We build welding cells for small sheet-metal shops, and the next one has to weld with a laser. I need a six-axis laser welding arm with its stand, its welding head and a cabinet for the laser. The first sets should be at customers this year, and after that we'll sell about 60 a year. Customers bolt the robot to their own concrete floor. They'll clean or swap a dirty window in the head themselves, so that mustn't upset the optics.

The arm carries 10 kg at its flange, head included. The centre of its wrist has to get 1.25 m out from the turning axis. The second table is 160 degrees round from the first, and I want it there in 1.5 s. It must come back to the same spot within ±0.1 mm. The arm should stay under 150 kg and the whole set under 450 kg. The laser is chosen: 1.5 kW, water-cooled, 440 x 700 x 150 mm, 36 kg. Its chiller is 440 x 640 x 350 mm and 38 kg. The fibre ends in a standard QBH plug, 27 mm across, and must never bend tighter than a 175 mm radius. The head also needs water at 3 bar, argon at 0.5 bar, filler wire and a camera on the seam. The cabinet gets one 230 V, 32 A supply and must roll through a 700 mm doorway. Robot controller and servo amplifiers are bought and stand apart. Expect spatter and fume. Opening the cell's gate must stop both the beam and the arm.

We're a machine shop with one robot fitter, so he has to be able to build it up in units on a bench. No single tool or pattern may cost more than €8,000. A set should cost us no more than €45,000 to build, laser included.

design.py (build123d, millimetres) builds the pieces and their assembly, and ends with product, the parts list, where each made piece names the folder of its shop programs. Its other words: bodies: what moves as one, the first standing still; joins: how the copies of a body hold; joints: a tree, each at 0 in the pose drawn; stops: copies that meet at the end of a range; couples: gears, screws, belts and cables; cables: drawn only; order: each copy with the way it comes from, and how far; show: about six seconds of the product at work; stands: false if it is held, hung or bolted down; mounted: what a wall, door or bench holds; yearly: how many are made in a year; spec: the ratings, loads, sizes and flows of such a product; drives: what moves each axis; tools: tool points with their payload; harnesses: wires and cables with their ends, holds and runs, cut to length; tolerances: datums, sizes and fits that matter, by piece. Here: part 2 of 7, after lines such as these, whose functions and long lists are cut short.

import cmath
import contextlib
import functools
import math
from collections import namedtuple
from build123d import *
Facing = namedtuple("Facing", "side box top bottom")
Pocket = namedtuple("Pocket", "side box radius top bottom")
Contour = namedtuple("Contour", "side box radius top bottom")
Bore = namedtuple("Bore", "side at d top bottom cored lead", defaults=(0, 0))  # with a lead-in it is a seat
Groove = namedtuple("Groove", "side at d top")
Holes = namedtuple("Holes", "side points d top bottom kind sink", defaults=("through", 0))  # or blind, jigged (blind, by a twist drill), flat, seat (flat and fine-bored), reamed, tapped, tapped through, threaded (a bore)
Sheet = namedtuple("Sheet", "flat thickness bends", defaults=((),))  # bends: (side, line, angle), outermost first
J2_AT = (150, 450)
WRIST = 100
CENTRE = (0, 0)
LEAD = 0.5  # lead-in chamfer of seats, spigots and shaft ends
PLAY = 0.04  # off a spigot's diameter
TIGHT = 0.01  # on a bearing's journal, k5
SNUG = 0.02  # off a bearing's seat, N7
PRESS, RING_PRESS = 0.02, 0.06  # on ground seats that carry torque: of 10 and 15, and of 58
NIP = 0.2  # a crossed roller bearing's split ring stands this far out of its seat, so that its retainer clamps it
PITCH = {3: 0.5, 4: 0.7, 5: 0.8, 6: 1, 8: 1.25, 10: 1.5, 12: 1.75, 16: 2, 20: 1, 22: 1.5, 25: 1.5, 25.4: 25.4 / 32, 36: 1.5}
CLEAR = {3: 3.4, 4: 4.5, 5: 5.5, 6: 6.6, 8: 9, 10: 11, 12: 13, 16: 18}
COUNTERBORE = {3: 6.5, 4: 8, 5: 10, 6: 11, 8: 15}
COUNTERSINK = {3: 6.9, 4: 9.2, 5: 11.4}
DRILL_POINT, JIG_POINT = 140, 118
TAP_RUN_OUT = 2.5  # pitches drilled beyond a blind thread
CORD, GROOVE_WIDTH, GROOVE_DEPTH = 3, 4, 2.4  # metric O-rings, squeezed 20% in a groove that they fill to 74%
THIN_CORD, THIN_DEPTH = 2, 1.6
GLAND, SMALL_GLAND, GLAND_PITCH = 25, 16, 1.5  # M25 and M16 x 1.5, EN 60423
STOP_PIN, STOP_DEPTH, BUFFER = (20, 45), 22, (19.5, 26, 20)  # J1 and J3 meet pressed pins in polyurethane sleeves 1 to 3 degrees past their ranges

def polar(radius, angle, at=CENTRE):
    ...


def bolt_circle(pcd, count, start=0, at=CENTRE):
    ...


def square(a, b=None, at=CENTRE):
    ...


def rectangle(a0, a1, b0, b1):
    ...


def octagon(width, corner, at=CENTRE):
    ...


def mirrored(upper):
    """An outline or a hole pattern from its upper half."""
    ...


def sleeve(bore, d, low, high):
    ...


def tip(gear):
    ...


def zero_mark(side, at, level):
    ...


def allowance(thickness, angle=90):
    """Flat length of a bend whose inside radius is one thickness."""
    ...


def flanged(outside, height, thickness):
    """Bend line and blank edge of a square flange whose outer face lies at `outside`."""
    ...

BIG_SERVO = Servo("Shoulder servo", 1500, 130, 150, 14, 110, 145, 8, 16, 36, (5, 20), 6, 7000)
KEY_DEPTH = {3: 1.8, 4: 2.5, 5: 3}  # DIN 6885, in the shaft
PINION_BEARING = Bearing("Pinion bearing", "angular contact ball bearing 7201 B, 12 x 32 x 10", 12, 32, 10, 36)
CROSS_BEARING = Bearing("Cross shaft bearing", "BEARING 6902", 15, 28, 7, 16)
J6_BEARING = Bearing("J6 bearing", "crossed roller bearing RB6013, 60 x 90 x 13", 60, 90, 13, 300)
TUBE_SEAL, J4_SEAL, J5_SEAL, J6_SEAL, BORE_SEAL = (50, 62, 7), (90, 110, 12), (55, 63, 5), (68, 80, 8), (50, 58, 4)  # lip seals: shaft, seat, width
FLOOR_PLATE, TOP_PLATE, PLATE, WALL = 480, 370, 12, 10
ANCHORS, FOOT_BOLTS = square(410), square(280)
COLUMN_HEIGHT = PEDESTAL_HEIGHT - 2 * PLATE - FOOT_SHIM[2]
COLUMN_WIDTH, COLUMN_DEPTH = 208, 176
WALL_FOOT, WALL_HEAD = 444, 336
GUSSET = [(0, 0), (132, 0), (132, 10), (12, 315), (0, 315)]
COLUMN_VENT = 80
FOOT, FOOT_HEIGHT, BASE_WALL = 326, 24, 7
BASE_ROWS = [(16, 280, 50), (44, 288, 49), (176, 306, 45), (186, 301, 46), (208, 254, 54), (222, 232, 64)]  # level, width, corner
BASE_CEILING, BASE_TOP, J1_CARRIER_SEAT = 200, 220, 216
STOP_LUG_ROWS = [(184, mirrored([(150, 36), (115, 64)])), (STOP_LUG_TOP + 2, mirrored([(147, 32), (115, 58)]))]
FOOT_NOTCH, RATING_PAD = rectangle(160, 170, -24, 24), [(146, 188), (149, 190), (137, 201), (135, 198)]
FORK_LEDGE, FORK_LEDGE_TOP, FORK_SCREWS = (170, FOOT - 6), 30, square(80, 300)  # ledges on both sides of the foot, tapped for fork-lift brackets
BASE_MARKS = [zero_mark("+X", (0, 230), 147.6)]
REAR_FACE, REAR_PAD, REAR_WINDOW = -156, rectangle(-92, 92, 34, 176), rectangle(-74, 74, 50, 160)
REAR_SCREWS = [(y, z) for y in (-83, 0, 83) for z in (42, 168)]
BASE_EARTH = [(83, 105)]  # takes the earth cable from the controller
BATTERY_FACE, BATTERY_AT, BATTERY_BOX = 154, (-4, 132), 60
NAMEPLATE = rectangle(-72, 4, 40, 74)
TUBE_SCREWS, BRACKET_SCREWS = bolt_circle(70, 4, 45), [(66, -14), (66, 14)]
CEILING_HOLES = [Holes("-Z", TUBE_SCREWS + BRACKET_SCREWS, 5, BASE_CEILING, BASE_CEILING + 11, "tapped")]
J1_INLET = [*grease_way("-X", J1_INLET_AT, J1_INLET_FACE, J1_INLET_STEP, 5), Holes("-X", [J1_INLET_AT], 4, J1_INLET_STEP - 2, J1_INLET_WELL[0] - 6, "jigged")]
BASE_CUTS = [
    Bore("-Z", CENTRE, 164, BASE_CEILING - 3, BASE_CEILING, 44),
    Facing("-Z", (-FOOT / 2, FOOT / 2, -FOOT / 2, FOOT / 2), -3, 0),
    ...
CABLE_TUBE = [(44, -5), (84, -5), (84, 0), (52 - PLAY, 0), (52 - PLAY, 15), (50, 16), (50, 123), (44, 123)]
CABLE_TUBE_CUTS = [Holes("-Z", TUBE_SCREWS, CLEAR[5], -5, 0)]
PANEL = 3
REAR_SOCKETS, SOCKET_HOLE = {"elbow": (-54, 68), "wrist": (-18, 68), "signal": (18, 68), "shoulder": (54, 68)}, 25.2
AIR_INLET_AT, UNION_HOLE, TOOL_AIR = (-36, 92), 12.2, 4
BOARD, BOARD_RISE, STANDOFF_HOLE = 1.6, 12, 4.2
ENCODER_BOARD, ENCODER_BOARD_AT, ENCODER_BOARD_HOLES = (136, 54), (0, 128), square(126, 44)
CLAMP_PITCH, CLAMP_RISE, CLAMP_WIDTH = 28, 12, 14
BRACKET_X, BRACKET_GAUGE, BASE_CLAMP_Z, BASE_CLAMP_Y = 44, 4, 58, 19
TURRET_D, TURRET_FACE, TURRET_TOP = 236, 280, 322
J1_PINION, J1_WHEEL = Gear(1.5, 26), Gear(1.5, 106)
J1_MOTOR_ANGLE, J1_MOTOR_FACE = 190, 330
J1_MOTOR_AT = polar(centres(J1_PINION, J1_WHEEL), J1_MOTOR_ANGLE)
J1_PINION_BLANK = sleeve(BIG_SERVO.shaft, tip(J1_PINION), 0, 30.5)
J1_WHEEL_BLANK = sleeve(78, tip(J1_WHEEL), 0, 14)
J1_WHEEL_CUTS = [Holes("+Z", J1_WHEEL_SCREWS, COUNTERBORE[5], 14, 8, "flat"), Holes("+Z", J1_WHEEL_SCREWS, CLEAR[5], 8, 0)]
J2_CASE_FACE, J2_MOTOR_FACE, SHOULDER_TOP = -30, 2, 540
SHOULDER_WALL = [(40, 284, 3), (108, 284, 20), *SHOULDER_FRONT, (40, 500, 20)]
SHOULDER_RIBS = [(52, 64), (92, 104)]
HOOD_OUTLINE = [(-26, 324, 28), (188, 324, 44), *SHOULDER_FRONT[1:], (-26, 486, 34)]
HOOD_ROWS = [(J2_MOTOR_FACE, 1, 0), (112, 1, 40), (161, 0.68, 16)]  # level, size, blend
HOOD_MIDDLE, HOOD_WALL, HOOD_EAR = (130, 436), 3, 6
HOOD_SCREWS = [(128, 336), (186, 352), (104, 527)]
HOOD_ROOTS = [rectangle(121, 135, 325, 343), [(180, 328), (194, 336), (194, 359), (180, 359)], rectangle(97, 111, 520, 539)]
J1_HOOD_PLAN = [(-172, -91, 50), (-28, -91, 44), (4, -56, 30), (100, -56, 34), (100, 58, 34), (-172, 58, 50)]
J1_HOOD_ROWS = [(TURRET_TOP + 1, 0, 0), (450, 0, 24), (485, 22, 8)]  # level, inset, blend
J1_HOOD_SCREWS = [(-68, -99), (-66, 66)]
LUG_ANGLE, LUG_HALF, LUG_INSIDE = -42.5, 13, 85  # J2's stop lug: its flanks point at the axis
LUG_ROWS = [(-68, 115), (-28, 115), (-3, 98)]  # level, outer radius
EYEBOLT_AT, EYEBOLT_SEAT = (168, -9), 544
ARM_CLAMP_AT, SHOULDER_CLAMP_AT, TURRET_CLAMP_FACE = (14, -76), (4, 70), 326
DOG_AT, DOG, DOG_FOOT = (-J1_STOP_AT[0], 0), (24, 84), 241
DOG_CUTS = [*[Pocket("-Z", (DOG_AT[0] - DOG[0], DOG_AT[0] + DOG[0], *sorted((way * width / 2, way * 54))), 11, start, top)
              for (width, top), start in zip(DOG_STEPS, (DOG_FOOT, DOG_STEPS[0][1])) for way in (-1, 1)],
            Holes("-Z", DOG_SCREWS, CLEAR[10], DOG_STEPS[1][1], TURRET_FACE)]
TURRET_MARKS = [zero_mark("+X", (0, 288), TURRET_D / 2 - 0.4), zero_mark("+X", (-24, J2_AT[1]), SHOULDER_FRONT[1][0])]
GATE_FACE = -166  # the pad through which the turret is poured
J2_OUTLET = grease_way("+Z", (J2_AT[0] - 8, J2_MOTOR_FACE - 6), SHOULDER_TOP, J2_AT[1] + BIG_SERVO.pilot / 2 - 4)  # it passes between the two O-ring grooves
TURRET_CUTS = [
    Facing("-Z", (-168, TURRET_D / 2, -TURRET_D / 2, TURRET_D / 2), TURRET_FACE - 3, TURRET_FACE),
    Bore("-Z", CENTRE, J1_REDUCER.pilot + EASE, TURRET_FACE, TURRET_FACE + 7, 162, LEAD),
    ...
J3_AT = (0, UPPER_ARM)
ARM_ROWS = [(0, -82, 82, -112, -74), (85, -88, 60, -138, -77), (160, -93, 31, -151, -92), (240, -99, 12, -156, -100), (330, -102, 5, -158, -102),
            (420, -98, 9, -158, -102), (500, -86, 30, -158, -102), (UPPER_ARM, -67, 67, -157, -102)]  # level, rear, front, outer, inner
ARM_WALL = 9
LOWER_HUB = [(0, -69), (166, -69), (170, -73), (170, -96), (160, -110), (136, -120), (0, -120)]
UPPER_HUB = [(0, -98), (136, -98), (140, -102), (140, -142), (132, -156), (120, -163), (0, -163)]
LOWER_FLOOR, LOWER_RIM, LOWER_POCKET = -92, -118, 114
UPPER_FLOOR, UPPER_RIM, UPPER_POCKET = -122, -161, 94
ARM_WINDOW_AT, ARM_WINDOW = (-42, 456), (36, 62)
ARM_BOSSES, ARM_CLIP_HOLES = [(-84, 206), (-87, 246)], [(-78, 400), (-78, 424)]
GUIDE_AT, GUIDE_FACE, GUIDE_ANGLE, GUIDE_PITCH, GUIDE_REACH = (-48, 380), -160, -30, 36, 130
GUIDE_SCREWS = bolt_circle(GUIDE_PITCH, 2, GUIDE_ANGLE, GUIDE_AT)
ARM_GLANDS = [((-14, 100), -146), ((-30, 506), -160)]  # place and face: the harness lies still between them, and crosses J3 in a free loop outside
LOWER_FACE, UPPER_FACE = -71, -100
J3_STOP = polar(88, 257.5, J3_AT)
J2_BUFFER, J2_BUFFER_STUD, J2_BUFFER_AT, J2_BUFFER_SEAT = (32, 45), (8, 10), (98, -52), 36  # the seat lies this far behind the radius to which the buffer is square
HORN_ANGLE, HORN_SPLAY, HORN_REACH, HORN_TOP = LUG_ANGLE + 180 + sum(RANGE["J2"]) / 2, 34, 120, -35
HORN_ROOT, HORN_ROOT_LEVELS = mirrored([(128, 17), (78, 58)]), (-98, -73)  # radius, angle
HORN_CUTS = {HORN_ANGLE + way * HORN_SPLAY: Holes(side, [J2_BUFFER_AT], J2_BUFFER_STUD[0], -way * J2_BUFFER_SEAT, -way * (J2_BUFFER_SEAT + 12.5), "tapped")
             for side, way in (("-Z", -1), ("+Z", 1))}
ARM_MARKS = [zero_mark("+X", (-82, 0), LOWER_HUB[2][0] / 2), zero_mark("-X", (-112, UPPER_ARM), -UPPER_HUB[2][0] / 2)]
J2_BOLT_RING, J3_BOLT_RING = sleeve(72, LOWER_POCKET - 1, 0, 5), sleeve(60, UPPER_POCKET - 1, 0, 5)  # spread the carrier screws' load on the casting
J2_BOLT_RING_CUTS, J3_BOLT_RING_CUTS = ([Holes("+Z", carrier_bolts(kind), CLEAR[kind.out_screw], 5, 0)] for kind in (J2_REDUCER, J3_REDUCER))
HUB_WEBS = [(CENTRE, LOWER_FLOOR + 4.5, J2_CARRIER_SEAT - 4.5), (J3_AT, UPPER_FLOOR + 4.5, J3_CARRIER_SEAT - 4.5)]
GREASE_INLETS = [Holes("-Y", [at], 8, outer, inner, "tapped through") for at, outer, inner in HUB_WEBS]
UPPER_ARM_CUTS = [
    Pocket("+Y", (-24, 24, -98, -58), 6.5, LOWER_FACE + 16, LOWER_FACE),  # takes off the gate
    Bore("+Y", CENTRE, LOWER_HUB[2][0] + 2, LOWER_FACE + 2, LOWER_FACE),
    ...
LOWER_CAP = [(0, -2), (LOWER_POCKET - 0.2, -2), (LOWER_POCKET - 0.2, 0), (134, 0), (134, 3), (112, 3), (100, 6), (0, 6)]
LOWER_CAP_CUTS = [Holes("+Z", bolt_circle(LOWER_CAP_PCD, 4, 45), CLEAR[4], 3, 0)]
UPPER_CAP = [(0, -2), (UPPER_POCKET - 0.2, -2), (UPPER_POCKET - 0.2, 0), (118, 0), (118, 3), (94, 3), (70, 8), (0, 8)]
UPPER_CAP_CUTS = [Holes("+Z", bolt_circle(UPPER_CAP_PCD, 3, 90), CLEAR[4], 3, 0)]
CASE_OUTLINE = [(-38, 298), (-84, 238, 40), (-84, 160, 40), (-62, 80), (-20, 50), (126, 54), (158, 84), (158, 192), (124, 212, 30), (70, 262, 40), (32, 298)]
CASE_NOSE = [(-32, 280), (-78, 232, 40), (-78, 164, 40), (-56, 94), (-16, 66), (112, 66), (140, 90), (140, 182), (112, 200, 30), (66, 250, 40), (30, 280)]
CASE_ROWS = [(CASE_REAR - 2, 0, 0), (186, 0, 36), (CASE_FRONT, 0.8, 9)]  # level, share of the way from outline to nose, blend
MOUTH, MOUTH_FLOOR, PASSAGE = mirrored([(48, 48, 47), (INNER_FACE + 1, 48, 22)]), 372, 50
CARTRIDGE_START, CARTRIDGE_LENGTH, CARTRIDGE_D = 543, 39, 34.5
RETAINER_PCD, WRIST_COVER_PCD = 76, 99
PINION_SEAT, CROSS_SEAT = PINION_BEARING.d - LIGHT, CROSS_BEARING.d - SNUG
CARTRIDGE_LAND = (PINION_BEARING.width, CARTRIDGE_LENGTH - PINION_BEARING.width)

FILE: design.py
CARTRIDGE = [*sleeve(PINION_SEAT, CARTRIDGE_D - PLAY, 0, CARTRIDGE_LENGTH), (PINION_SEAT, CARTRIDGE_LAND[1]), (27, CARTRIDGE_LAND[1]), (27, CARTRIDGE_LAND[0]), (PINION_SEAT, CARTRIDGE_LAND[0])]
PINION_SPACER = sleeve(PINION_BEARING.bore + 0.1, 17, *CARTRIDGE_LAND)  # the fitter laps it to preload the two bearings, back to back
J5_RETAINER = (62, 88, 3)
J5_RETAINER_CUTS = [Holes("+Z", bolt_circle(RETAINER_PCD, 6), CLEAR[3], 3, 0, sink=COUNTERSINK[3])]
HUB_FACE, BEVEL_ROOM = -50, 69
HUB_SCREWS, RING_GEAR_SCREWS = bolt_circle(80, 8)[1:], bolt_circle(39, 6)
J5_HUB = [(CROSS_SEAT, -2), (BEVEL_ROOM - PLAY, -2), (BEVEL_ROOM - PLAY, 0), (92, 0), (92, 6), (J5_SEAL[0], 6), (J5_SEAL[0], 14), (50 + TIGHT, 14), (50 + TIGHT, 24),
          (CROSS_SEAT, 24), (CROSS_SEAT, 17), (24, 17), (24, 5), (CROSS_SEAT, 5)]
J5_HUB_CUTS = [Holes("+Z", HUB_SCREWS, CLEAR[4], 6, 0, sink=COUNTERSINK[4]), Holes("+Z", RING_GEAR_SCREWS, 4, 24, 15.5, "tapped")]
CROSS_START, CROSS_LENGTH, CROSS_D = -32, 59.5, CROSS_BEARING.bore + TIGHT
CROSS_SHAFT = [(0, 0), (20, 0), (20, 2), (CROSS_D, 2), (CROSS_D, CROSS_LENGTH), (0, CROSS_LENGTH)]
CROSS_KEY, CROSS_KEYS = 5, [(12, 9.5), (16, 50.5)]  # width; length and middle of the two pairs that back up the gears' press fits
CROSS_KEY_SEAT = CROSS_BEARING.bore / 2 - KEY_DEPTH[CROSS_KEY]
CROSS_SHAFT_CUTS = [*[Pocket(side, (-CROSS_KEY / 2, CROSS_KEY / 2, z - length / 2, z + length / 2), CROSS_KEY / 2, way * CROSS_D / 2, way * CROSS_KEY_SEAT)
                      for side, way in (("+X", 1), ("-X", -1)) for length, z in CROSS_KEYS],
                    Holes("+Z", [CENTRE], 4, CROSS_LENGTH, CROSS_LENGTH - 9, "tapped")]
CROSS_SPACER = sleeve(CROSS_BEARING.bore + 0.1, 19, 5, 17)  # carries the end screw's pull past the balls
TILT_BACK, BEVEL_FLOOR = -26, -31
TILT_DISC = [(0, TILT_BACK), (84, TILT_BACK), (95, -32), (95, -52), (0, -52)]
TILT_BARREL = [(50, 12), (78, 12), (96, 21), (100, 44), (110, 54), (110, 73), (50, 73)]
TILT_FACE, J6_BEARING_SEAT, J6_SCREWS = 71, 58, bolt_circle(100, 8, 22.5)
GUARD_SEAT, BORE_SEAL_FACE, THROAT = 14, 23, 46
ANVIL_PORT, END_CAP = 14, (16, 4)  # an anvil reaches the cross shaft's head through the port, which a flush cap then shuts: its seat and width
END_CAP_SEAT, END_CAP_GRIP = TILT_BACK - END_CAP[1], 0.2
TILT_CUTS = [
    Facing("+X", (-55, 55, -55, 55), TILT_FACE + 2, TILT_FACE - NIP),
    Bore("+X", CENTRE, J6_BEARING.d - SNUG, TILT_FACE - NIP, J6_BEARING_SEAT, 50, LEAD),
    Bore("+X", CENTRE, 85, J6_BEARING_SEAT, BORE_SEAL_FACE, 50),
    Bore("+X", CENTRE, BORE_SEAL[1], BORE_SEAL_FACE, GUARD_SEAT, 50, LEAD),
    Holes("+X", J6_SCREWS, 4, TILT_FACE - NIP, TILT_FACE - 9, "tapped"),
    Bore("-Y", CENTRE, 97, -56, HUB_FACE),
    Bore("-Y", CENTRE, BEVEL_ROOM, HUB_FACE, BEVEL_FLOOR, 0, LEAD),
    Holes("-Y", HUB_SCREWS, 4, HUB_FACE, HUB_FACE + 10, "tapped"),
    Holes("+Y", [CENTRE], END_CAP[0], TILT_BACK, END_CAP_SEAT, "seat", END_CAP[0] + 2 * LEAD),
    Holes("+Y", [CENTRE], ANVIL_PORT, END_CAP_SEAT, BEVEL_FLOOR),
    zero_mark("-Z", (0, -41), -TILT_DISC[2][0] / 2),
]
WRIST_RING = sleeve(THROAT - 1, BORE_SEAL[1] + 0.08, 0, 4)  # keeps the wire liner off the turning flange's end
J6_RETAINER = [(76, 0), (110, 0), (110, 10), (104, 14), (J6_SEAL[1], 14), (J6_SEAL[1], 5), (76, 5)]
J6_RETAINER_CUTS = [Holes("+Z", J6_SCREWS, COUNTERBORE[4], 14, 9, "flat"), Holes("+Z", J6_SCREWS, CLEAR[4], 9, 0), zero_mark("+Z", (0, -47), 14)]
FLANGE_D, FLANGE_SCREWS, FLANGE_DOWEL = 84, bolt_circle(64, 8, 22.5), (0, 34)
BEVEL_SEAT, BEVEL_HUB_END, SNAP_RING = 58, 28, (56.7, 61.3, 1.5)  # snap ring SW 58: groove, outside, thickness
SNAP_GROOVE = BEVEL_HUB_END - SNAP_RING[2] - 0.1
FLANGE = [(THROAT, 18.5), (BORE_SEAL[0] + TIGHT, 18.5), (BORE_SEAL[0] + TIGHT, 23.5), (BEVEL_SEAT + RING_PRESS, 23.5), (BEVEL_SEAT + RING_PRESS, SNAP_GROOVE), (SNAP_RING[0], SNAP_GROOVE),
          (SNAP_RING[0], BEVEL_HUB_END), (BEVEL_SEAT + RING_PRESS, BEVEL_HUB_END), (BEVEL_SEAT + RING_PRESS, J6_BEARING_SEAT + 0.5), (60 + TIGHT, J6_BEARING_SEAT + 0.5),
          (60 + TIGHT, TILT_FACE), (J6_SEAL[0], TILT_FACE), (J6_SEAL[0], 86), (FLANGE_D - PLAY, 86), (FLANGE_D - PLAY, WRIST), (PASSAGE, WRIST), (PASSAGE, 32), (THROAT, 26)]
FLANGE_CUTS = [Holes("+Z", FLANGE_SCREWS, 5, WRIST, WRIST - 9.5, "tapped"), Holes("+Z", [FLANGE_DOWEL], 5, WRIST, WRIST - 8, "reamed"), zero_mark("-Y", (0, 91), -FLANGE_D / 2)]

# ---------------------------------------------------------------- welding head: z up from the flange's face
BRACKET, BRACKET_WIDTH, BACK_FACE = 12, 100, 125
BACK_TOP, BACK_BOTTOM = 18, -125
MAST_WIDTH, CONDUIT_CLAMP_Z, CONDUIT_CLAMP, CONDUIT_CLAMP_PITCH = 26, 286, 24, 14  # the clamp takes the dress pack's pull off the fibre plug
MAST_SCREWS = bolt_circle(CONDUIT_CLAMP_PITCH, 2, 90, (0, CONDUIT_CLAMP_Z))
BRACKET_BOLTS = [(y, -BRACKET / 2) for y in (-40, 0, 40)]
BLOCK = 55
BLOCK_SECTION, BLOCK_END = octagon(BLOCK, 3), (-BLOCK / 2, BLOCK / 2) * 2
BEAM_X = BACK_FACE + BRACKET + BLOCK / 2
BLOCK_TOP, BLOCK_SEAM, BLOCK_BOTTOM = 54, -28, -126
UPPER_BOLTS, LOWER_BOLTS = square(38, 26, (0, -5)), square(38, 14, (0, -76))
BEAM, COARSE, FINE, NOZZLE_THREAD = 18, 36, 22, 12  # the beam's bore; M36 x 1.5, M22 x 1.5, M12
DRAWERS, DRAWER_SLOT, DRAWER_FRONT, DRAWER_REACH = (30, -95, -112), (32, 10.4), (47, 15, 4), 42
DRAWER = [size - 0.1 for size in DRAWER_SLOT]
DRAWER_CORD, DRAWER_GLAND = 1, (1.3, 0.8)  # the O-ring behind a drawer's front; width and depth of its recess
DRAWER_SCREWS = [(-19.5, 0), (19.5, 0)]
WINDOW, LENS, SPLITTER = (22, 3), (30, 5), (28, 30)
DRAWER_OPTICS = ("Protective window", "Focus lens", "Protective window")  # focal lengths of 75 and 200
SIGHT_Z, CAMERA_Y, SPLITTER_SCREW = -46, -72, [(0, -36)]
SEAM_RING, SEAM_DOWELS, SEAM_SCREWS, SEAM_GRIP, NECK_PILOT = 37, mirrored([(20, 20)]), square(16, 44), 24, 24  # these hold the optics on one axis
GALLERY, GALLERY_AT, UPPER_PORTS, LOWER_PORTS = 5, (-19.5, -10), (17, -10), (-93, -113)
NECK_SCREWS = bolt_circle(46, 4, 45)


def drawer_cuts(level):
    """The slot of a window drawer in a block's front, the recess for its O-ring, and its screw holes."""
    def slot(more, depth):
        wide, high = (size / 2 + more for size in DRAWER_SLOT)
        return Pocket("+X", (-wide, wide, level - high, level + high), high - 0.1, BLOCK / 2, BLOCK / 2 - depth)

    return [slot(0, DRAWER_REACH + 0.5), slot(*DRAWER_GLAND), Holes("+X", [(y, level) for y, _ in DRAWER_SCREWS], 3, BLOCK / 2, BLOCK / 2 - 7, "tapped")]


def gallery_cuts(ports, foot):
    """Two cross holes for cooling water, joined by a third from the block's foot, where it is plugged."""
    (x, y), mouths = GALLERY_AT, [(GALLERY_AT[0], level) for level in ports]
    return [Holes("+Y", mouths, GALLERY, BLOCK / 2, y - 2, "jigged"), Holes("+Y", mouths, 6, BLOCK / 2, BLOCK / 2 - 8, "tapped"),
            Holes("-Z", [GALLERY_AT], GALLERY, foot, max(ports) + 1, "blind"), Holes("-Z", [GALLERY_AT], 6, foot, foot + 7, "tapped")]


UPPER_BLOCK_CUTS = [
    Facing("+Z", BLOCK_END, BLOCK_TOP + 1, BLOCK_TOP),
    Facing("-Z", BLOCK_END, BLOCK_SEAM - 1, BLOCK_SEAM),
    Holes("+Z", [CENTRE], BEAM, BLOCK_TOP, BLOCK_SEAM),
    Holes("+Z", [CENTRE], GLAND, BLOCK_TOP, BLOCK_TOP - 11, "tapped"),
    Holes("+Z", SEAM_SCREWS, COUNTERBORE[3], BLOCK_TOP, BLOCK_SEAM + SEAM_GRIP, "flat"),
    Holes("-Z", SEAM_SCREWS, CLEAR[3], BLOCK_SEAM, BLOCK_SEAM + SEAM_GRIP),
    Holes("-Z", SEAM_DOWELS, 5, BLOCK_SEAM, BLOCK_SEAM + 8.5, "reamed"),
    *drawer_cuts(DRAWERS[0]),
    Holes("-X", UPPER_BOLTS, 5, -BLOCK / 2, 10 - BLOCK / 2, "tapped"),
    *gallery_cuts(UPPER_PORTS, BLOCK_SEAM),
]
MIRROR_BOLTS = square(14, 20, (0, -74))
LOWER_BLOCK_CUTS = [
    Facing("+Z", BLOCK_END, BLOCK_SEAM + 1, BLOCK_SEAM),
    Facing("-Z", BLOCK_END, BLOCK_BOTTOM - 1, BLOCK_BOTTOM),
    Bore("+Z", CENTRE, SPLITTER[0], BLOCK_SEAM, SIGHT_Z - SPLITTER[1] / 2, 0, LEAD),
    Groove("+Z", CENTRE, SEAM_RING, BLOCK_SEAM),
    Holes("+Z", SEAM_SCREWS, 3, BLOCK_SEAM, BLOCK_SEAM - 7, "tapped"),
    Holes("+Z", SEAM_DOWELS, 5, BLOCK_SEAM, BLOCK_SEAM - 8, "reamed"),
    Bore("-Z", CENTRE, NECK_PILOT, BLOCK_BOTTOM, BLOCK_BOTTOM + 3, 0, LEAD),
    Holes("-Z", [CENTRE], BEAM, BLOCK_BOTTOM, SIGHT_Z),
    Holes("-Z", NECK_SCREWS, 3, BLOCK_BOTTOM, BLOCK_BOTTOM + 6.5, "tapped"),
    *drawer_cuts(DRAWERS[1]),
    *drawer_cuts(DRAWERS[2]),
    Holes("+X", bolt_circle(26, 2, 0, (0, -77)), 2.5, BLOCK / 2, BLOCK / 2 - 4, "blind"),
    Holes("-X", LOWER_BOLTS, 5, -BLOCK / 2, 10 - BLOCK / 2, "tapped"),
    Holes("-X", SPLITTER_SCREW, 4, -BLOCK / 2, 1 - SPLITTER[0] / 2, "tapped through"),
    Holes("-Y", [(0, SIGHT_Z)], 14, -BLOCK / 2, -11),
    Holes("-Y", MIRROR_BOLTS, 4, -BLOCK / 2, 9 - BLOCK / 2, "tapped"),
    *gallery_cuts(LOWER_PORTS, BLOCK_BOTTOM),
]
MIRROR_BLOCK = [(-94, -30), (-94, -42), (-38, -98), (-BLOCK / 2, -98), (-BLOCK / 2, -30)]
MIRROR_BLOCK_WIDTH, MIRROR_FACE, MIRROR_PLUGS = 44, 21, [(-44, -42), (-44, -78)]
MIRROR_BLOCK_CUTS = [
    Holes("+Z", [(0, CAMERA_Y)], 14, -30, SIGHT_Z - 9, "flat"),
    Holes("+Z", square(30, at=(0, CAMERA_Y)), 3, -30, -36.5, "tapped"),
    Holes("+Y", [(0, SIGHT_Z)], 12, -BLOCK / 2, CAMERA_Y, "blind"),
    Holes("+Y", MIRROR_BOLTS, CLEAR[4], -BLOCK / 2, -41),
    Holes("-Y", MIRROR_BOLTS, COUNTERBORE[4], -78, -40, "flat"),
    Pocket("+X", (-108, -36, -112, -16), 11, MIRROR_BLOCK_WIDTH / 2, MIRROR_FACE),
    Holes("+X", MIRROR_PLUGS, 3, MIRROR_FACE, MIRROR_FACE - 7, "tapped"),
]
CAMERA_TUBE = [(14, 0), (50, 0), (50, 3), (34, 3), (34, 42), (36, 42), (36, 56), (25.4, 56), (25.4, 61), (20, 61), (20, 27), (19, 27), (19, 24), (14, 24)]  # C-mount, 1"-32
OBJECTIVE, THUMB_SCREW = (30, 42, 52), [(0, 47)]  # foot, end of thread and top of the 40 mm objective, screwed to focus in M20 x 1
CAMERA_TUBE_CUTS = [Holes("-Z", square(30), CLEAR[3], 0, 3), Holes("+Y", THUMB_SCREW, 3, 18, 9, "tapped through"), Holes("-Y", THUMB_SCREW, 3, -18, -9, "tapped through")]
CAMERA = (46, 48, 54)
COLLIMATOR_MOUNT = [(19, -9), (GLAND, -9), (GLAND, 0), (44, 0), (44, 34), (COARSE, 34), (COARSE, 21.5), (34.5, 21.5), (34.5, 18.5), (LENS[0] + 0.1, 18.5), (LENS[0] + 0.1, 17), (19, 17)]
# The sleeve that carries the fibre slides in the barrel without turning. The ring sets its height and two set screws lock it.
# As drawn the focus lies 6 beyond the nozzle; the ring's 2 each way move it by 14
BARREL_TOP, FOCUS_SLIDE, FOCUS_RING_HEIGHT, FOCUS_TRAVEL, SLEEVE_HEAD = 33, 30, 10, 2, 18
FOCUS_LOCKS, SLEEVE_GROOVE, SLEEVE_ROOT = [(0, 12), (0, 20)], (-19, -16.2), FOCUS_SLIDE - 2 * THIN_DEPTH
COLLIMATOR_BARREL = [(25, -10.5), (COARSE, -10.5), (COARSE, 0), (46, 0), (46, BARREL_TOP), (FOCUS_SLIDE, BARREL_TOP), (FOCUS_SLIDE, 4), (25, 4)]
BARREL_CUTS = [Holes("-Y", FOCUS_LOCKS, 4, -23, 1 - FOCUS_SLIDE / 2, "tapped through")]
FOCUS_SLEEVE = [(20, -38), (FOCUS_SLIDE - PLAY, -38), (FOCUS_SLIDE - PLAY, SLEEVE_GROOVE[0]), *[(SLEEVE_ROOT, level) for level in SLEEVE_GROOVE], (FOCUS_SLIDE - PLAY, SLEEVE_GROOVE[1]),
                (FOCUS_SLIDE - PLAY, -9.5), (COARSE, -9.5), (COARSE, 0), (46, 0), (46, SLEEVE_HEAD), (COARSE, SLEEVE_HEAD), (COARSE, 6), (34.5, 6), (34.5, 3), (20, 3)]
FOCUS_RING = sleeve(34.5, 47, 0, FOCUS_RING_HEIGHT)
FOCUS_RING_CUTS = [Holes("+Z", [CENTRE], COARSE, FOCUS_RING_HEIGHT, -3, "threaded"),
                   *[Holes(side, [(0, FOCUS_RING_HEIGHT / 2)], 3, way * 23.5, way * 20.5, "jigged") for side, way in (("+Y", 1), ("-Y", -1))]]  # for a pin spanner
FOCUS_NECK = [(FINE, -52), (30, -52), (30, -36), (37, -33), (37, -4), (54, -4), (54, 0), (NECK_PILOT - PLAY, 0), (NECK_PILOT - PLAY, 2.5), (BEAM, 2.5),
              (BEAM, -37), (20.5, -37), (20.5, -40), (FINE, -40)]
GAS_PORT = -22
FOCUS_NECK_CUTS = [Holes("+Z", NECK_SCREWS, CLEAR[3], 0, -4), Holes("-Y", [(0, GAS_PORT)], 12, -19, -17, "flat"), Holes("-Y", [(0, GAS_PORT)], 6, -17, -8, "tapped through")]
GAS_TUBE = [(NOZZLE_THREAD, -79), (19, -79), (19, -72), (28, -64), (28, -59), (27, -58), (27, -10), (28, -9), (28, 0), (FINE, 0), (FINE, 10), (14, 10), (14, -50), (10.3, -50.7), (10.3, -66), (NOZZLE_THREAD, -66)]
NOZZLE = [(4, -38), (7, -38), (9, -16), (15, -13), (15, 0), (NOZZLE_THREAD, 0), (NOZZLE_THREAD, 10), (6, 10), (6, -14), (4, -14.4)]
SIDE_ARM_ROOT, SIDE_ARM_KNEE = (0, BRACKET_WIDTH / 2, -58), (0, 126, -58)  # x from the back plate's middle
SIDE_ARM_END, SIDE_ARM_TIP = (-40, 152, -158), (-70, 168, -230)  # with its tip the arm reaches 273, and the focus lies 251 from its root

# ---------------------------------------------------------------- bundle holder
HOLDER_PLATE = 10
POST_SCREWS = bolt_circle(48, 4)
POST = [(0, 0), (64, 0), (64, 18), (34, 18), (34, 70), (26, 70), (26, 22), (0, 22)]
POST_PINCH = [(0, level) for level in (32, 46, 60)]
POST_CUTS = [Holes("-Z", POST_SCREWS, CLEAR[5], 0, 18), *[Holes(side, POST_PINCH, 4, 17, 12, "tapped through") for side in ("+X", "+Y")]]
HOLDER_ROD = sleeve(0, 26 - PLAY, 0, 90)
HOLDER_ROD_CUTS = [Holes("+Z", [CENTRE], 8, 90, 72, "tapped")]
FIBRE_BEND, TROUGH = 175, 9  # the trough's floor has the fibre's least bend radius
SADDLE_RADIUS, SADDLE_THICKNESS, SADDLE_WIDTH, SADDLE_SPAN, SADDLE_SHIFT = FIBRE_BEND + TROUGH, 24, 50, (-26, 22), -14
BUNDLE, HOOPS = 34, (-18, 13)
BUNDLE_ARC = SADDLE_RADIUS + 10

# ---------------------------------------------------------------- laser cabinet: x across, y back from the door, z up from the floor
CABINET_AT = (-800, -222)
CABINET_WIDTH, CABINET_DEPTH, CABINET_FLOOR, CABINET_BROW, CABINET_TOP = 540, 1000, 76, 862, 902
SKIN, FRAME = 1.5, 3
SHELF_LEVEL = 520
SHELF_SLOT, SHELF_SLOT_AT, SHELF_SLOT_CORNER = (300, 50), (0, 452), 10  # for the chiller's hoses and cables
DOOR_SIZE, DOOR_Z, DOOR_DEPTH = (516, 764), 464, 18
SIDE_SIZE, SIDE_AT, SIDE_DEPTH = (968, 800), (508, 470), 15
VENT, VENT_PITCH = (30, 5), (38, 12.5)
DOOR_VENTS = [((0, -252), 11, 13), ((0, -78), 11, 12)]  # middle, columns, rows
SIDE_VENTS = [((0, -282), 16, 14), ((0, -86), 16, 14)]
PANEL_SCREWS = [(y, z) for y in (-380, 380) for z in (-360, 360)]
DOOR_GAP, DOOR_SWING, HINGE_LEVELS, HINGE_OFFSET = 1, 170, (-280, 280), 5.5
LATCH_AT, CAM_REACH, CAM_THICKNESS = (196, 108), 47, 3  # the cam reaches 15 behind the doorway's edge
CAM_DEPTH = DOOR_DEPTH + DOOR_GAP + FRAME + 0.1
CASTERS = square(440, 900, (0, CABINET_DEPTH / 2))
CONSOLE_WIDTH, CONSOLE_FRONT, CONSOLE_DEPTH, CONSOLE_HEIGHT = 520, 46, 290, 74
SCREEN_AT, SCREEN = (-150, 180), (190, 170)
SCREEN_PITCH = (120, 160)
SCREEN_SCREWS = square(*SCREEN_PITCH)
BUTTONS, BUTTON_HOLE = [(-18 + 62 * k, 232) for k in range(5)], 22.3  # IEC 60947-5-1
HANDLE_AT, HANDLE_D, BAR_CAP = (-14, 958), 32, 15
CHILLER, LASER = (440, 640, 350), (440, 700, 150)
CONTROL_BOARD, CONTROL_BOARD_AT, CONTROL_BOARD_HOLES = (120, 80), (60, 120), square(110, 70)
SUPPLY, SUPPLY_AT, VALVE, VALVE_AT = (110, 80, 36), (-130, 110), (36, 30, 60), (180, 120)
SAFETY_RELAY, SAFETY_RELAY_AT = (24, 98, 110), (-30, 110)
CONTACTOR, CONTACTORS_AT, CONTACTOR_PITCH = (45, 70, 80), [(20, 852), (75, 852)], 56  # on the rear wall
BUTTON_NAMES = ("Start button", "Gas button", "Stop button", "Key switch", "Emission lamp")
LOCK_WASHER = (5.3, 10, 1)  # serrated, on bare metal at each earth bond
EARTH_SCREWS, DOOR_EARTH = [(-236, 950), (-236, 44)], (-196, 190)  # for the mains and for the door's bond
MAINS_PORT, GAS_INLET, MAINS_CORD = (-20, 790), (225, 730), 12  # in the rear wall
INTERLOCK_PORT, GUARD_PORT, FENCE_PORT = ((x, 720) for x in (30, -20, -70))
BREAKER, BREAKER_AT, BREAKER_NOSE, BREAKER_PITCH = (140, 90, 60), (-170, 800), (108, 45), 124  # six modules to DIN 43880
FIBRE_COIL_AT, COIL_RADIUS, COIL_WIDTH = (55, 620), 187, 24  # its innermost turn keeps the fibre's 175 bend radius
COIL_TAIL, COIL_DIP = 75, 15  # the fibre meets the coil at a tangent, sloping through a slot in the roof
COIL_SLOT = (36, 130)  # the 27 QBH plug passes at the fibre's own slope, before the split grommets go in
COIL_SLOTS = [(FIBRE_COIL_AT[0] + way * COIL_RADIUS, FIBRE_COIL_AT[1] + way * 30) for way in (-1, 1)]
COIL_HEIGHT, STRAP, STRAP_WIDTH = 48, 1.5, 20  # two straps tie the coil down through the roof
STRAP_SLOTS = [square(STRAP_WIDTH + 4, 4, at) for way in (-1, 1) for at in bolt_circle(2 * COIL_RADIUS + way * (COIL_WIDTH + 4), 2, 90, FIBRE_COIL_AT)]
BUNDLE_PORT, GROMMET = (205, 835), 56  # in the rear wall
BUNDLE_CLAMP_AT = (CABINET_DEPTH + 36, BUNDLE_PORT[1])  # a bolted clamp on a welded bracket takes the dress pack's pull
BUNDLE_CLAMP_SCREWS = bolt_circle(CONDUIT_CLAMP_PITCH, 2, 0, BUNDLE_CLAMP_AT)


# ================================================================ modelling features
CUT, KEEP = Mode.SUBTRACT, Mode.INTERSECT


def point(side, level, at=CENTRE):
    a, b = at[:2]
    return Vector({"X": (level, a, b), "Y": (a, level, b), "Z": (a, b, level)}[side[-1]])


def sign(side):
    return -1 if side[0] == "-" else 1


def spot(side, level, at=CENTRE, angle=0):
    """A place on a side: z looks out of it, and x lies at `angle` in the side's own two coordinates."""
    return Plane(point(side, level, at), x_dir=point(side, 0, polar(1, angle)), z_dir=point(side, sign(side))).location


def sketch(axis, level, corners, radius=0):
    """A polygon with rounded corners, across an axis. A radius shrinks where its sides are too short for it."""
    places = [point(axis, level, corner) for corner in corners]
    if not any(corner[2] if len(corner) > 2 else radius for corner in corners):
        return Face(Wire.make_polygon(places))
    ways = [((places[k - 1] - p).normalized(), (places[(k + 1) % len(places)] - p).normalized()) for k, p in enumerate(places)]
    halves = [math.radians(back.get_angle(on)) / 2 for back, on in ways]
    wanted = [(corner[2] if len(corner) > 2 else radius) / math.tan(half) for corner, half in zip(corners, halves)]
    turns = []
    for k, (p, (back, on), half) in enumerate(zip(places, ways, halves)):
        if not wanted[k]:
            turns.append([p])
            continue
        run = wanted[k] * min(1, *(0.98 * (places[j] - p).length / (wanted[j] + wanted[k]) for j in (k - 1, (k + 1) % len(places))))
        turns.append([p + back * run, p + (back + on).normalized() * run * (1 / math.cos(half) - math.tan(half)), p + on * run])
    edges = []
    for turn, following in zip(turns, turns[1:] + turns[:1]):
        edges += [Edge.make_three_point_arc(*turn)] if len(turn) > 1 else []
        edges.append(Edge.make_line(turn[-1], following[0]))
    return Face(Wire(edges))


def inset(corners, by, radius=0):
    """An anticlockwise outline moved inward all round."""
    places, moved = [complex(*corner[:2]) for corner in corners], []
    for k, (p, corner) in enumerate(zip(places, corners)):
        before, after = (1j * side / abs(side) for side in (p - places[k - 1], places[(k + 1) % len(places)] - p))
        q = p + by * (before + after) / (1 + (before * after.conjugate()).real)
        moved.append((q.real, q.imag, max((corner[2] if len(corner) > 2 else radius) - by, 2)))
    return moved


def eased(profile, lead=LEAD, sharp=None):
    """A turned profile with a chamfer on each square outside corner, but for those of the diameter `sharp`."""
    places, result = [complex(d / 2, z) for d, z in profile], []
    for k, p in enumerate(places):
        before, after = p - places[k - 1], places[(k + 1) % len(places)] - p
        size = min(lead, round(0.4 * min(abs(before), abs(after)), 1))
        if p.real and size > 0.3 and 2 * p.real != sharp and abs(cmath.phase(after / before) - math.pi / 2) < 0.01:
            result += [p - size * before / abs(before), p + size * after / abs(after)]
        else:
            result.append(p)
    return [(2 * p.real, p.imag) for p in result]


def pad(axis, low, high, corners, radius=0, mode=Mode.ADD):
    extrude(sketch(axis, low, corners, radius), high - low, dir=point(axis, 1), mode=mode)


def boss(axis, low, high, d, points=(CENTRE,), mode=Mode.ADD):
    with Locations(*[spot(axis, (low + high) / 2, at) for at in points]):
        Cylinder(d / 2, abs(high - low), mode=mode)


def turned(profile, axis="Z", at=CENTRE, radius=0, mode=Mode.ADD):
    section = sketch("Y", 0, [(d / 2, level, radius if d else 0) for d, level in profile])
    revolve(spot(axis, 0, at, 200) * section, Axis(point(axis, 0, at), point(axis, 1)), mode=mode)


def blend(axis, sections, radius=0, ruled=True, mode=Mode.ADD):
    """A loft through sections (level, corners), or (level, corners, radius of the blend along that section)."""
    with BuildPart(mode=Mode.PRIVATE) as body:
        loft([sketch(axis, level, corners, radius) for level, corners, *_ in sections], ruled=ruled)
        for level, _, size in (section for section in sections if any(section[2:])):
            fillet(body.edges().filter_by(lambda edge: all(abs((edge @ t).dot(point(axis, 1)) - level) < 1e-3 for t in (0, 1))), size)
    add(body.part, mode=mode)


def faired(rows, count):
    """Rows at even steps, on curves that pass through the given ones and never overshoot them."""
    rates = [[(v - u) / (b[0] - a[0]) for u, v in zip(a, b)] for a, b in zip(rows, rows[1:])]
    slopes = [rates[0], *([2 * p * q / (p + q) if p * q > 0 else 0 for p, q in zip(a, b)] for a, b in zip(rates, rates[1:])), rates[-1]]
    result = []
    for i in range(count):
        level = rows[0][0] + (rows[-1][0] - rows[0][0]) * i / (count - 1)
        k = max(j for j in range(len(rows) - 1) if rows[j][0] <= level)
        h = rows[k + 1][0] - rows[k][0]
        t = (level - rows[k][0]) / h
        result.append([(1 + 2 * t) * (1 - t) ** 2 * a + t * (1 - t) ** 2 * h * p + t * t * (3 - 2 * t) * b + t * t * (t - 1) * h * q
                       for a, b, p, q in zip(rows[k], rows[k + 1], slopes[k], slopes[k + 1])])
    return result


def tap_drill(d):
    return round(d - PITCH[d] + 0.01, 1)


def hole_profile(cut):
    """A hole from its mouth down, as a turned profile."""
    depth, cone = abs(cut.top - cut.bottom), 0.5 / math.tan(math.radians((JIG_POINT if cut.kind == "jigged" else DRILL_POINT) / 2))
    mouth = [(0, 0), (cut.sink, 0), (cut.d, (cut.d - cut.sink) / 2)] if cut.sink else [(0, 0), (cut.d, 0)]
    if cut.kind in ("tapped", "reamed"):
        drill, beyond = (tap_drill(cut.d), TAP_RUN_OUT * PITCH[cut.d]) if cut.kind == "tapped" else (cut.d - 0.2, 1)
        return [*mouth, (cut.d, -depth), (drill, -depth), (drill, -depth - beyond), (0, -depth - beyond - cone * drill)]
    return [*mouth, (cut.d, -depth), (0, -depth - (cone * cut.d if cut.kind in ("blind", "jigged") else 0))]


def cutters(cut):
    """What one machined feature takes away."""
    if isinstance(cut, (Facing, Pocket, Contour)):
        outline = sketch(cut.side, cut.top, rectangle(*cut.box), getattr(cut, "radius", 0))
        if isinstance(cut, Contour):
            outline = Face(sketch(cut.side, cut.top, inset(rectangle(*cut.box), -20)).outer_wire(), [outline.outer_wire()])
        return [Solid.extrude(outline, point(cut.side, cut.bottom - cut.top))]
    if isinstance(cut, Holes):
        profile = hole_profile(cut)
    elif isinstance(cut, Groove):
        profile = sleeve(cut.d - GROOVE_WIDTH, cut.d + GROOVE_WIDTH, -GROOVE_DEPTH, 0)
    else:
        depth = abs(cut.top - cut.bottom)
        profile = [(0, 0), *([(cut.d + 2 * cut.lead, 0)] if cut.lead else []), (cut.d, -cut.lead), (cut.d, -depth), (0, -depth)]
    hole = Solid.revolve(Rot(0, 0, 200) * sketch("Y", 0, [(d / 2, level) for d, level in profile]), 360, Axis.Z)
    return [spot(cut.side, cut.top, at) * hole for at in (cut.points if isinstance(cut, Holes) else [cut.at])]


def machine(cuts, tilt=0, swing=0):
    """Takes the machined features off the piece in hand. They may be given on the piece as turned about z by `tilt`, or about y by `swing`."""
    if cuts:
        add([solid for cut in cuts for solid in cutters(cut)], rotation=(0, -swing, -tilt), mode=CUT)

def flank(gear, teeth=None):
    """(radius, half the tooth's angle) from root to tip of a 20 degree involute tooth."""
    z, m, pressure = teeth or gear.teeth, gear.module, math.radians(20)
    pitch = m * z / 2
    base, root, top = pitch * math.cos(pressure), pitch + m * (gear.shift - 1.25), pitch + m * (gear.shift + 1)
    half = (math.pi / 2 + 2 * gear.shift * math.tan(pressure) - gear.thinning) / z + math.tan(pressure) - pressure
    start = max(base, root + 0.25 * m)
    rolls = [(r, math.acos(base / r)) for r in (start, (start + top) / 2, top)]
    curve = [(r, half - math.tan(roll) + roll) for r, roll in rolls]
    return [(root, curve[0][1] + 0.2 * m / root), *curve]


def gear_sketch(gear, level):
    """A spur gear's outline, with a tooth on +x."""
    edges, side, step = [], flank(gear), 2 * math.pi / gear.teeth

    def at(radius, angle):
        return (radius * math.cos(angle), radius * math.sin(angle), level)

    for k in range(gear.teeth):
        up, down = [at(r, k * step - a) for r, a in side], [at(r, k * step + a) for r, a in reversed(side)]
        edges += [Edge.make_line(*up[:2]), Edge.make_three_point_arc(*up[1:]), Edge.make_line(up[3], down[0]), Edge.make_three_point_arc(*down[:3]),
                  Edge.make_line(*down[2:]), Edge.make_line(down[3], at(side[0][0], (k + 1) * step - side[0][1]))]
    return Face(Wire(edges))


def keyway_top(shaft, width):
    return shaft / 2 - KEY_DEPTH[width] + width + 0.2


def keyway(shaft, width, low, high):
    pad("Z", low, high, rectangle(0, keyway_top(shaft, width), -width / 2, width / 2), mode=CUT)


def blank(corners, radius=0, holes=(), windows=()):
    """A flat blank. Holes are (diameter, points), windows are (corners, radius)."""
    inner = [Wire.make_circle(d / 2, Plane((*at, 0))) for d, points in holes for at in points]
    return Face(sketch("Z", 0, corners, radius).outer_wire(), inner + [sketch("Z", 0, *window).outer_wire() for window in windows])


def fold(sheet):
    """Adds a blank, bent at a radius of one thickness."""
    whole, t, bent, far = sheet.flat(), sheet.thickness, [], 3000
    level, raised = [], []
    for wire in whole.inner_wires():
        on_flange = any((wire.start_point() - point(side, line)).dot(point(side, sign(side))) > 0 for side, line, _ in sheet.bends)
        (raised if on_flange else level).append(wire)
    flat = Face(whole.outer_wire(), raised)
    for side, line, angle in sheet.bends:
        frame = Plane(point(side, line), x_dir=point(side, sign(side)), z_dir=(0, 0, 1))
        half = allowance(t, angle) / 2
        zone, leg, flat = ((flat & frame * sketch("Z", 0, rectangle(a, b, -far, far))).face() for a, b in ((-half, half), (half, far), (-far, -half)))
        hinge = Axis(frame.from_local_coords((-half, 0, 2 * t if angle > 0 else -t)), frame.y_dir * (-1 if angle > 0 else 1))
        beyond = [solid for way, solid in bent if way == side] + [Solid.extrude(leg, (0, 0, t))]
        bent = [pair for pair in bent if pair[0] != side] + [(side, solid.translate(frame.x_dir * -2 * half).rotate(hinge, abs(angle))) for solid in beyond]
        span = frame.to_local_coords(zone).bounding_box()
        bent.append((side, Solid.revolve(frame * sketch("X", -half, rectangle(span.min.Y, span.max.Y, 0, t)), abs(angle), hinge)))
    add([Solid.extrude(Face(flat.outer_wire(), level), (0, 0, t)), *[solid for _, solid in bent]], clean=False)


def sheet_piece(sheet, cuts=()):
    with BuildPart() as piece:
        fold(sheet)
        machine(cuts)
    return piece.part


def turned_piece(profile, cuts=()):
    with BuildPart() as piece:
        turned(eased(profile))
        machine(cuts)
    return piece.part


def bar_piece(axis, low, high, corners, cuts):
    with BuildPart() as piece:
        pad(axis, low, high, corners)
        machine(cuts)
    return piece.part


def gear_piece(profile, gear, span=None, cuts=(), key=0):
    """A turned hub under a rim of teeth."""
    low, high = span or (0, profile[2][1])
    rim = round(tip(gear) - 4.5 * gear.module - 1, 1)
    with BuildPart() as piece:
        turned([(rim if d == tip(gear) else d, level) for d, level in eased(profile, sharp=tip(gear))])
        machine(cuts)
        if key:
            keyway(profile[0][0], key, 0, profile[-1][1])
        extrude(Face(gear_sketch(gear, low).outer_wire(), [Wire.make_circle(rim / 2 - 0.3, Plane.XY.offset(low))]), high - low, dir=(0, 0, 1), clean=False)
    return piece.part


def machined(casting, cuts, tilt=0):
    with BuildPart() as piece:
        add(casting)
        machine(cuts, tilt)
    return piece.part


# ================================================================ pedestal
FLOOR_SHEET = Sheet(lambda: blank(square(FLOOR_PLATE), 4, [(CLEAR[16], ANCHORS), (COLUMN_VENT, [CENTRE])]), PLATE)
TOP_SHEET = Sheet(lambda: blank(square(TOP_PLATE), 4, [(CLEAR[16], FOOT_BOLTS), (COLUMN_VENT, [CENTRE])]), PLATE)
WIDE_WALL_SHEET = Sheet(lambda: blank([(-WALL_FOOT / 2, 0), (WALL_FOOT / 2, 0), (WALL_HEAD / 2, COLUMN_HEIGHT), (-WALL_HEAD / 2, COLUMN_HEIGHT)]), WALL)
CROSS_WALL_SHEET = Sheet(lambda: blank(rectangle(WALL - COLUMN_DEPTH / 2, COLUMN_DEPTH / 2 - WALL, 0, COLUMN_HEIGHT)), WALL)
GUSSET_SHEET = Sheet(lambda: blank(GUSSET), WALL)


def make_floor_plate():
    return sheet_piece(FLOOR_SHEET)


def make_top_plate():
    return sheet_piece(TOP_SHEET)


def make_column_wall():
    return sheet_piece(WIDE_WALL_SHEET)


def make_column_web():
    return sheet_piece(CROSS_WALL_SHEET)


def make_gusset():
    return sheet_piece(GUSSET_SHEET)


# ================================================================ base and J1
def base_casting():
    with BuildPart() as base:
        pad("Z", -3, FOOT_HEIGHT, square(FOOT), 24)
        fillet(base.edges().group_by(Axis.Z)[-1], 3)
        blend("Z", [(FOOT_HEIGHT - 4, square(*FORK_LEDGE)), (FORK_LEDGE_TOP, inset(square(*FORK_LEDGE), 0.5))], 4)
        blend("Z", [(level, octagon(width, corner)) for level, width, corner in BASE_ROWS], 22)
        blend("Z", STOP_LUG_ROWS, 8)
        room = [(-4, 270, 50), *BASE_ROWS[1:3], (BASE_CEILING - 3, 262, 52)]
        blend("Z", [(level, inset(octagon(width, corner), BASE_WALL, 22)) for level, width, corner in room], mode=CUT)
        pad("X", REAR_FACE - 2, REAR_FACE + 20, REAR_PAD, 8)
        pad("X", REAR_FACE - 3, REAR_FACE + 24, REAR_WINDOW, 8, CUT)
        pad("Y", BATTERY_FACE - 16, BATTERY_FACE + 2, square(94, 78, BATTERY_AT), 10)
        pad("Y", BATTERY_FACE - 20, BATTERY_FACE + 3, square(BATTERY_BOX + 3, at=BATTERY_AT), 8, CUT)
        pad("Y", 141, 149, NAMEPLATE, 3)
        pad("X", -29, 29, RATING_PAD)
        pad("Z", -4, FOOT_HEIGHT + 1, FOOT_NOTCH, 2, CUT)
        boss("Z", BASE_CEILING - 4, BASE_TOP + 3, 44, mode=CUT)
    return base.part


def make_base():
    return machined(base_casting(), BASE_CUTS + CEILING_HOLES + J1_INLET + BASE_MARKS)


def make_cable_tube():
    return turned_piece(CABLE_TUBE, CABLE_TUBE_CUTS)


BOARD_POSTS = [(ENCODER_BOARD_AT[0] + a, ENCODER_BOARD_AT[1] + b) for a, b in ENCODER_BOARD_HOLES]
CONNECTOR_SHEET = Sheet(lambda: blank(REAR_PAD, 8, [(CLEAR[5], REAR_SCREWS + BASE_EARTH), (SOCKET_HOLE, REAR_SOCKETS.values()), (UNION_HOLE, [AIR_INLET_AT]),
                                                    (STANDOFF_HOLE, BOARD_POSTS)]), PANEL)
BRACKET_BEND, BRACKET_EDGE = flanged(BASE_CEILING - BASE_CLAMP_Z, 30, BRACKET_GAUGE)
BRACKET_SHEET = Sheet(lambda: blank(mirrored([(-10, -40), (14, -40), (40, -24), (BRACKET_EDGE, -24)]), 3,
                                    [(CLEAR[5], [(BRACKET_EDGE - 30 + x - BRACKET_X, y) for x, y in BRACKET_SCREWS])]), BRACKET_GAUGE, [("+X", BRACKET_BEND, 90)])
BRACKET_CUTS = [Holes("-Z", mirrored([(0, BASE_CLAMP_Y + way * CLAMP_PITCH / 2) for way in (-1, 1)]), 4, 0, BRACKET_GAUGE, "tapped through")]


def make_stop_dog():
    return bar_piece("Z", DOG_FOOT, TURRET_FACE, square(*DOG, DOG_AT), DOG_CUTS)


def make_connector_plate():
    return sheet_piece(CONNECTOR_SHEET)


def make_cable_bracket():
    return sheet_piece(BRACKET_SHEET, BRACKET_CUTS)


def bare_board(size, holes):
    with BuildPart() as board:
        pad("Z", 0, BOARD, square(*size))
        boss("Z", 0, BOARD, 3.2, holes, CUT)
    return board.part


def make_encoder_board():
    return bare_board(ENCODER_BOARD, ENCODER_BOARD_HOLES)


# ================================================================ turret
def turret_casting():
    with BuildPart() as turret:
        turned([(0, TURRET_FACE - 3), (TURRET_D - 6, TURRET_FACE - 3), (TURRET_D, 292), (TURRET_D - 4, TURRET_TOP), (0, TURRET_TOP)], radius=3)
        pad("Z", TURRET_FACE + 1, J1_MOTOR_FACE + 2, octagon(134, 12, J1_MOTOR_AT), 10)
        pad("X", GATE_FACE - 2, GATE_FACE + 10, rectangle(-14, 14, 283, 321), 4)
        pad("Z", TURRET_FACE - 3, TURRET_FACE + 3, inset(square(*DOG, DOG_AT), -5))
        pad("Y", J2_CASE_FACE - 2, J2_MOTOR_FACE, SHOULDER_WALL)
        boss("Y", J2_CASE_FACE, J2_MOTOR_FACE + 2, 166, [J2_AT])
        pad("Z", SHOULDER_TOP - 10, EYEBOLT_SEAT + 2, square(26, 20, EYEBOLT_AT), 8)
        for low, high in SHOULDER_RIBS:
            pad("X", low, high, [(-4, 310), (48, 310), (48, 326), (-4, 380)], 3)
        blend("Y", [(level, [polar(r, LUG_ANGLE + turn, J2_AT) for r, turn in mirrored([(outer, LUG_HALF), (LUG_INSIDE, LUG_HALF)])]) for level, outer in LUG_ROWS], 4)
        boss("Z", TURRET_TOP - 8, TURRET_CLAMP_FACE + 2, 40, [ARM_CLAMP_AT, SHOULDER_CLAMP_AT])
        boss("Z", TURRET_TOP - 20, TURRET_TOP + 3, 18, J1_HOOD_SCREWS)
        boss("Z", TURRET_FACE - 4, 308, 162, mode=CUT)
        boss("Z", 300, J1_MOTOR_FACE + 3, 44, mode=CUT)
        boss("Y", J2_CASE_FACE - 3, J2_MOTOR_FACE + 3, 104, [J2_AT], CUT)
    return turret.part


def make_turret():
    return machined(turret_casting(), TURRET_CUTS + J2_OUTLET + TURRET_MARKS)


def make_shoulder_hood():
    def section(size):
        return [(HOOD_MIDDLE[0] + (x - HOOD_MIDDLE[0]) * size, HOOD_MIDDLE[1] + (z - HOOD_MIDDLE[1]) * (1 + size) / 2, r * size) for x, z, r in HOOD_OUTLINE]

    with BuildPart() as hood:
        blend("Y", [(level, section(size), r) for level, size, r in HOOD_ROWS])
        blend("Y", [(level - HOOD_WALL, inset(section(size), HOOD_WALL), max(r - HOOD_WALL, 0)) for level, size, r in HOOD_ROWS], mode=CUT)
        pad("Y", 0, 56, rectangle(-40, -10, 300, 446), mode=CUT)  # open to the J1 motor hood
        pad("Y", 0, 96, [(-20, 300), (110, 300), (110, 330), (0, 330), (-20, 352)], mode=CUT)  # open over the turret
        for at, root in zip(HOOD_SCREWS, HOOD_ROOTS):
            pad("Y", J2_MOTOR_FACE, J2_MOTOR_FACE + 12, root, 2)
            boss("Y", J2_MOTOR_FACE, J2_MOTOR_FACE + 9, 5, [at], CUT)
    return hood.part


def make_j1_motor_hood():
    with BuildPart() as hood:
        blend("Z", [(level, inset(J1_HOOD_PLAN, by), r) for level, by, r in J1_HOOD_ROWS])
        pad("Z", TURRET_TOP + 1, 356, square(145, at=J1_MOTOR_AT), 16)  # skirt round the motor's flange
        boss("Z", TURRET_TOP + 1, TURRET_TOP + 1 + HOOD_EAR, 22, J1_HOOD_SCREWS)
        blend("Z", [(level - HOOD_WALL, inset(J1_HOOD_PLAN, by + HOOD_WALL), max(r - HOOD_WALL, 0)) for level, by, r in J1_HOOD_ROWS], mode=CUT)
        pad("Z", TURRET_TOP, 356 - HOOD_WALL, square(145 - 2 * HOOD_WALL, at=J1_MOTOR_AT), 13, CUT)
        pad("Z", 300, 500, [(39, -100), (100, -100), (100, 100), (-26.5, 100), (-26.5, 1.5), (39, 1.5)], mode=CUT)
        pad("Y", -100, -20, rectangle(-14, 60, 300, 384), 10, CUT)  # way out for the arm harness
        pad("Y", -100, J2_CASE_FACE - 2, rectangle(J2_AT[0] - HORN_REACH - 3, 100, 300, 500), mode=CUT)  # room for the upper arm's horn
        boss("Z", TURRET_TOP, TURRET_TOP + 2 + HOOD_EAR, CLEAR[4], J1_HOOD_SCREWS, CUT)
        for level in range(370, 450, 14):  # vents
            pad("X", -180, -160, square(60, 5, (J1_MOTOR_AT[1], level)), 2, CUT)
    return hood.part


def make_j1_pinion():
    return gear_piece(J1_PINION_BLANK, J1_PINION, key=BIG_SERVO.key[0])


def make_j1_centre_gear():
    return gear_piece(J1_WHEEL_BLANK, J1_WHEEL, cuts=J1_WHEEL_CUTS)


# ================================================================ upper arm
def arm_section(rear, front, outer, inner):
    """Flat toward the robot's middle, with two broad bevels outside."""
    return [(rear, inner, 12), (rear, outer + 17, 16), (rear + 22, outer, 20), (front - 22, outer, 20), (front, outer + 17, 16), (front, inner, 12)]


def upper_arm_room():
    with BuildPart() as room:
        blend("Z", [(level, inset(arm_section(*row), ARM_WALL)) for level, *row in faired(ARM_ROWS, 9)])
        pad("X", -120, 120, [(-60, 78), (-60, 512), (UPPER_FLOOR - 3, 520), (UPPER_FLOOR - 3, 572), (-180, 572), (-180, 78)], mode=KEEP)
    return room.part


def upper_arm_casting():
    with BuildPart() as arm:
        blend("Z", [(level, arm_section(*row)) for level, *row in faired(ARM_ROWS, 13)], ruled=False)
        turned(LOWER_HUB, "Y", radius=6)
        turned(UPPER_HUB, "Y", J3_AT, 6)
        for at, face in ARM_GLANDS:
            boss("Y", face - 2, face + 16, 40, [at])
        boss("Y", -106, -92, 18, ARM_BOSSES)
        boss("Y", GUIDE_FACE, GUIDE_FACE + 6, 18, GUIDE_SCREWS)
        add(upper_arm_room(), mode=CUT)
        turned(sleeve(0, 38, UPPER_FACE - STOP_DEPTH - 4, UPPER_FACE + 2), "Y", J3_STOP)
        pad("Y", *HORN_ROOT_LEVELS, [polar(r, HORN_ANGLE + turn) for r, turn in HORN_ROOT], 12)
        seats = [[polar(cut.top, angle + 90, polar(J2_BUFFER_AT[0] + way * J2_BUFFER[0] / 2, angle)) for way in (-1, 1)] for angle, cut in HORN_CUTS.items()]
        pad("Y", HORN_ROOT_LEVELS[1], HORN_TOP, [*seats[0], polar(HORN_REACH, HORN_ANGLE), *reversed(seats[1])], 3)
        boss("Y", -150, LOWER_FLOOR - 2, LOWER_POCKET - 6, mode=CUT)
        boss("Y", -170, UPPER_FLOOR - 2, UPPER_POCKET - 6, [J3_AT], CUT)
        for at, outer, inner in HUB_WEBS:
            boss("Y", outer - 8, outer, 30, [at], CUT)
            boss("Y", inner, inner + 14, 30, [at], CUT)
        pad("Y", -125, -90, square(*ARM_WINDOW, ARM_WINDOW_AT), 17.5, CUT)
    return arm.part


def make_upper_arm():
    with BuildPart() as arm:
        add(upper_arm_casting())
        machine(GREASE_INLETS + UPPER_ARM_CUTS + ARM_MARKS)
        for angle, cut in HORN_CUTS.items():
            machine([cut], swing=angle)
    return arm.part


def make_j2_bolt_ring():
    return turned_piece(J2_BOLT_RING, J2_BOLT_RING_CUTS)


def make_j3_bolt_ring():
    return turned_piece(J3_BOLT_RING, J3_BOLT_RING_CUTS)


def make_lower_arm_cap():
    return turned_piece(LOWER_CAP, LOWER_CAP_CUTS)


def make_upper_arm_cap():
    return turned_piece(UPPER_CAP, UPPER_CAP_CUTS)


# ================================================================ elbow and J4
def gear_case_skin(wall=0, start=CASE_ROWS[0][0], mode=Mode.ADD):
    """The gear case and its black cap are one flowing body."""
    sections = []
    for level, share, r in CASE_ROWS:
        corners = [tuple(u + (v - u) * share for u, v in zip(full, nose)) for full, nose in zip(CASE_OUTLINE, CASE_NOSE)]
        sections.append((max(level - wall, start + wall), inset(corners, wall, 14), max(r - wall, 0)))
    blend("X", sections, mode=mode)
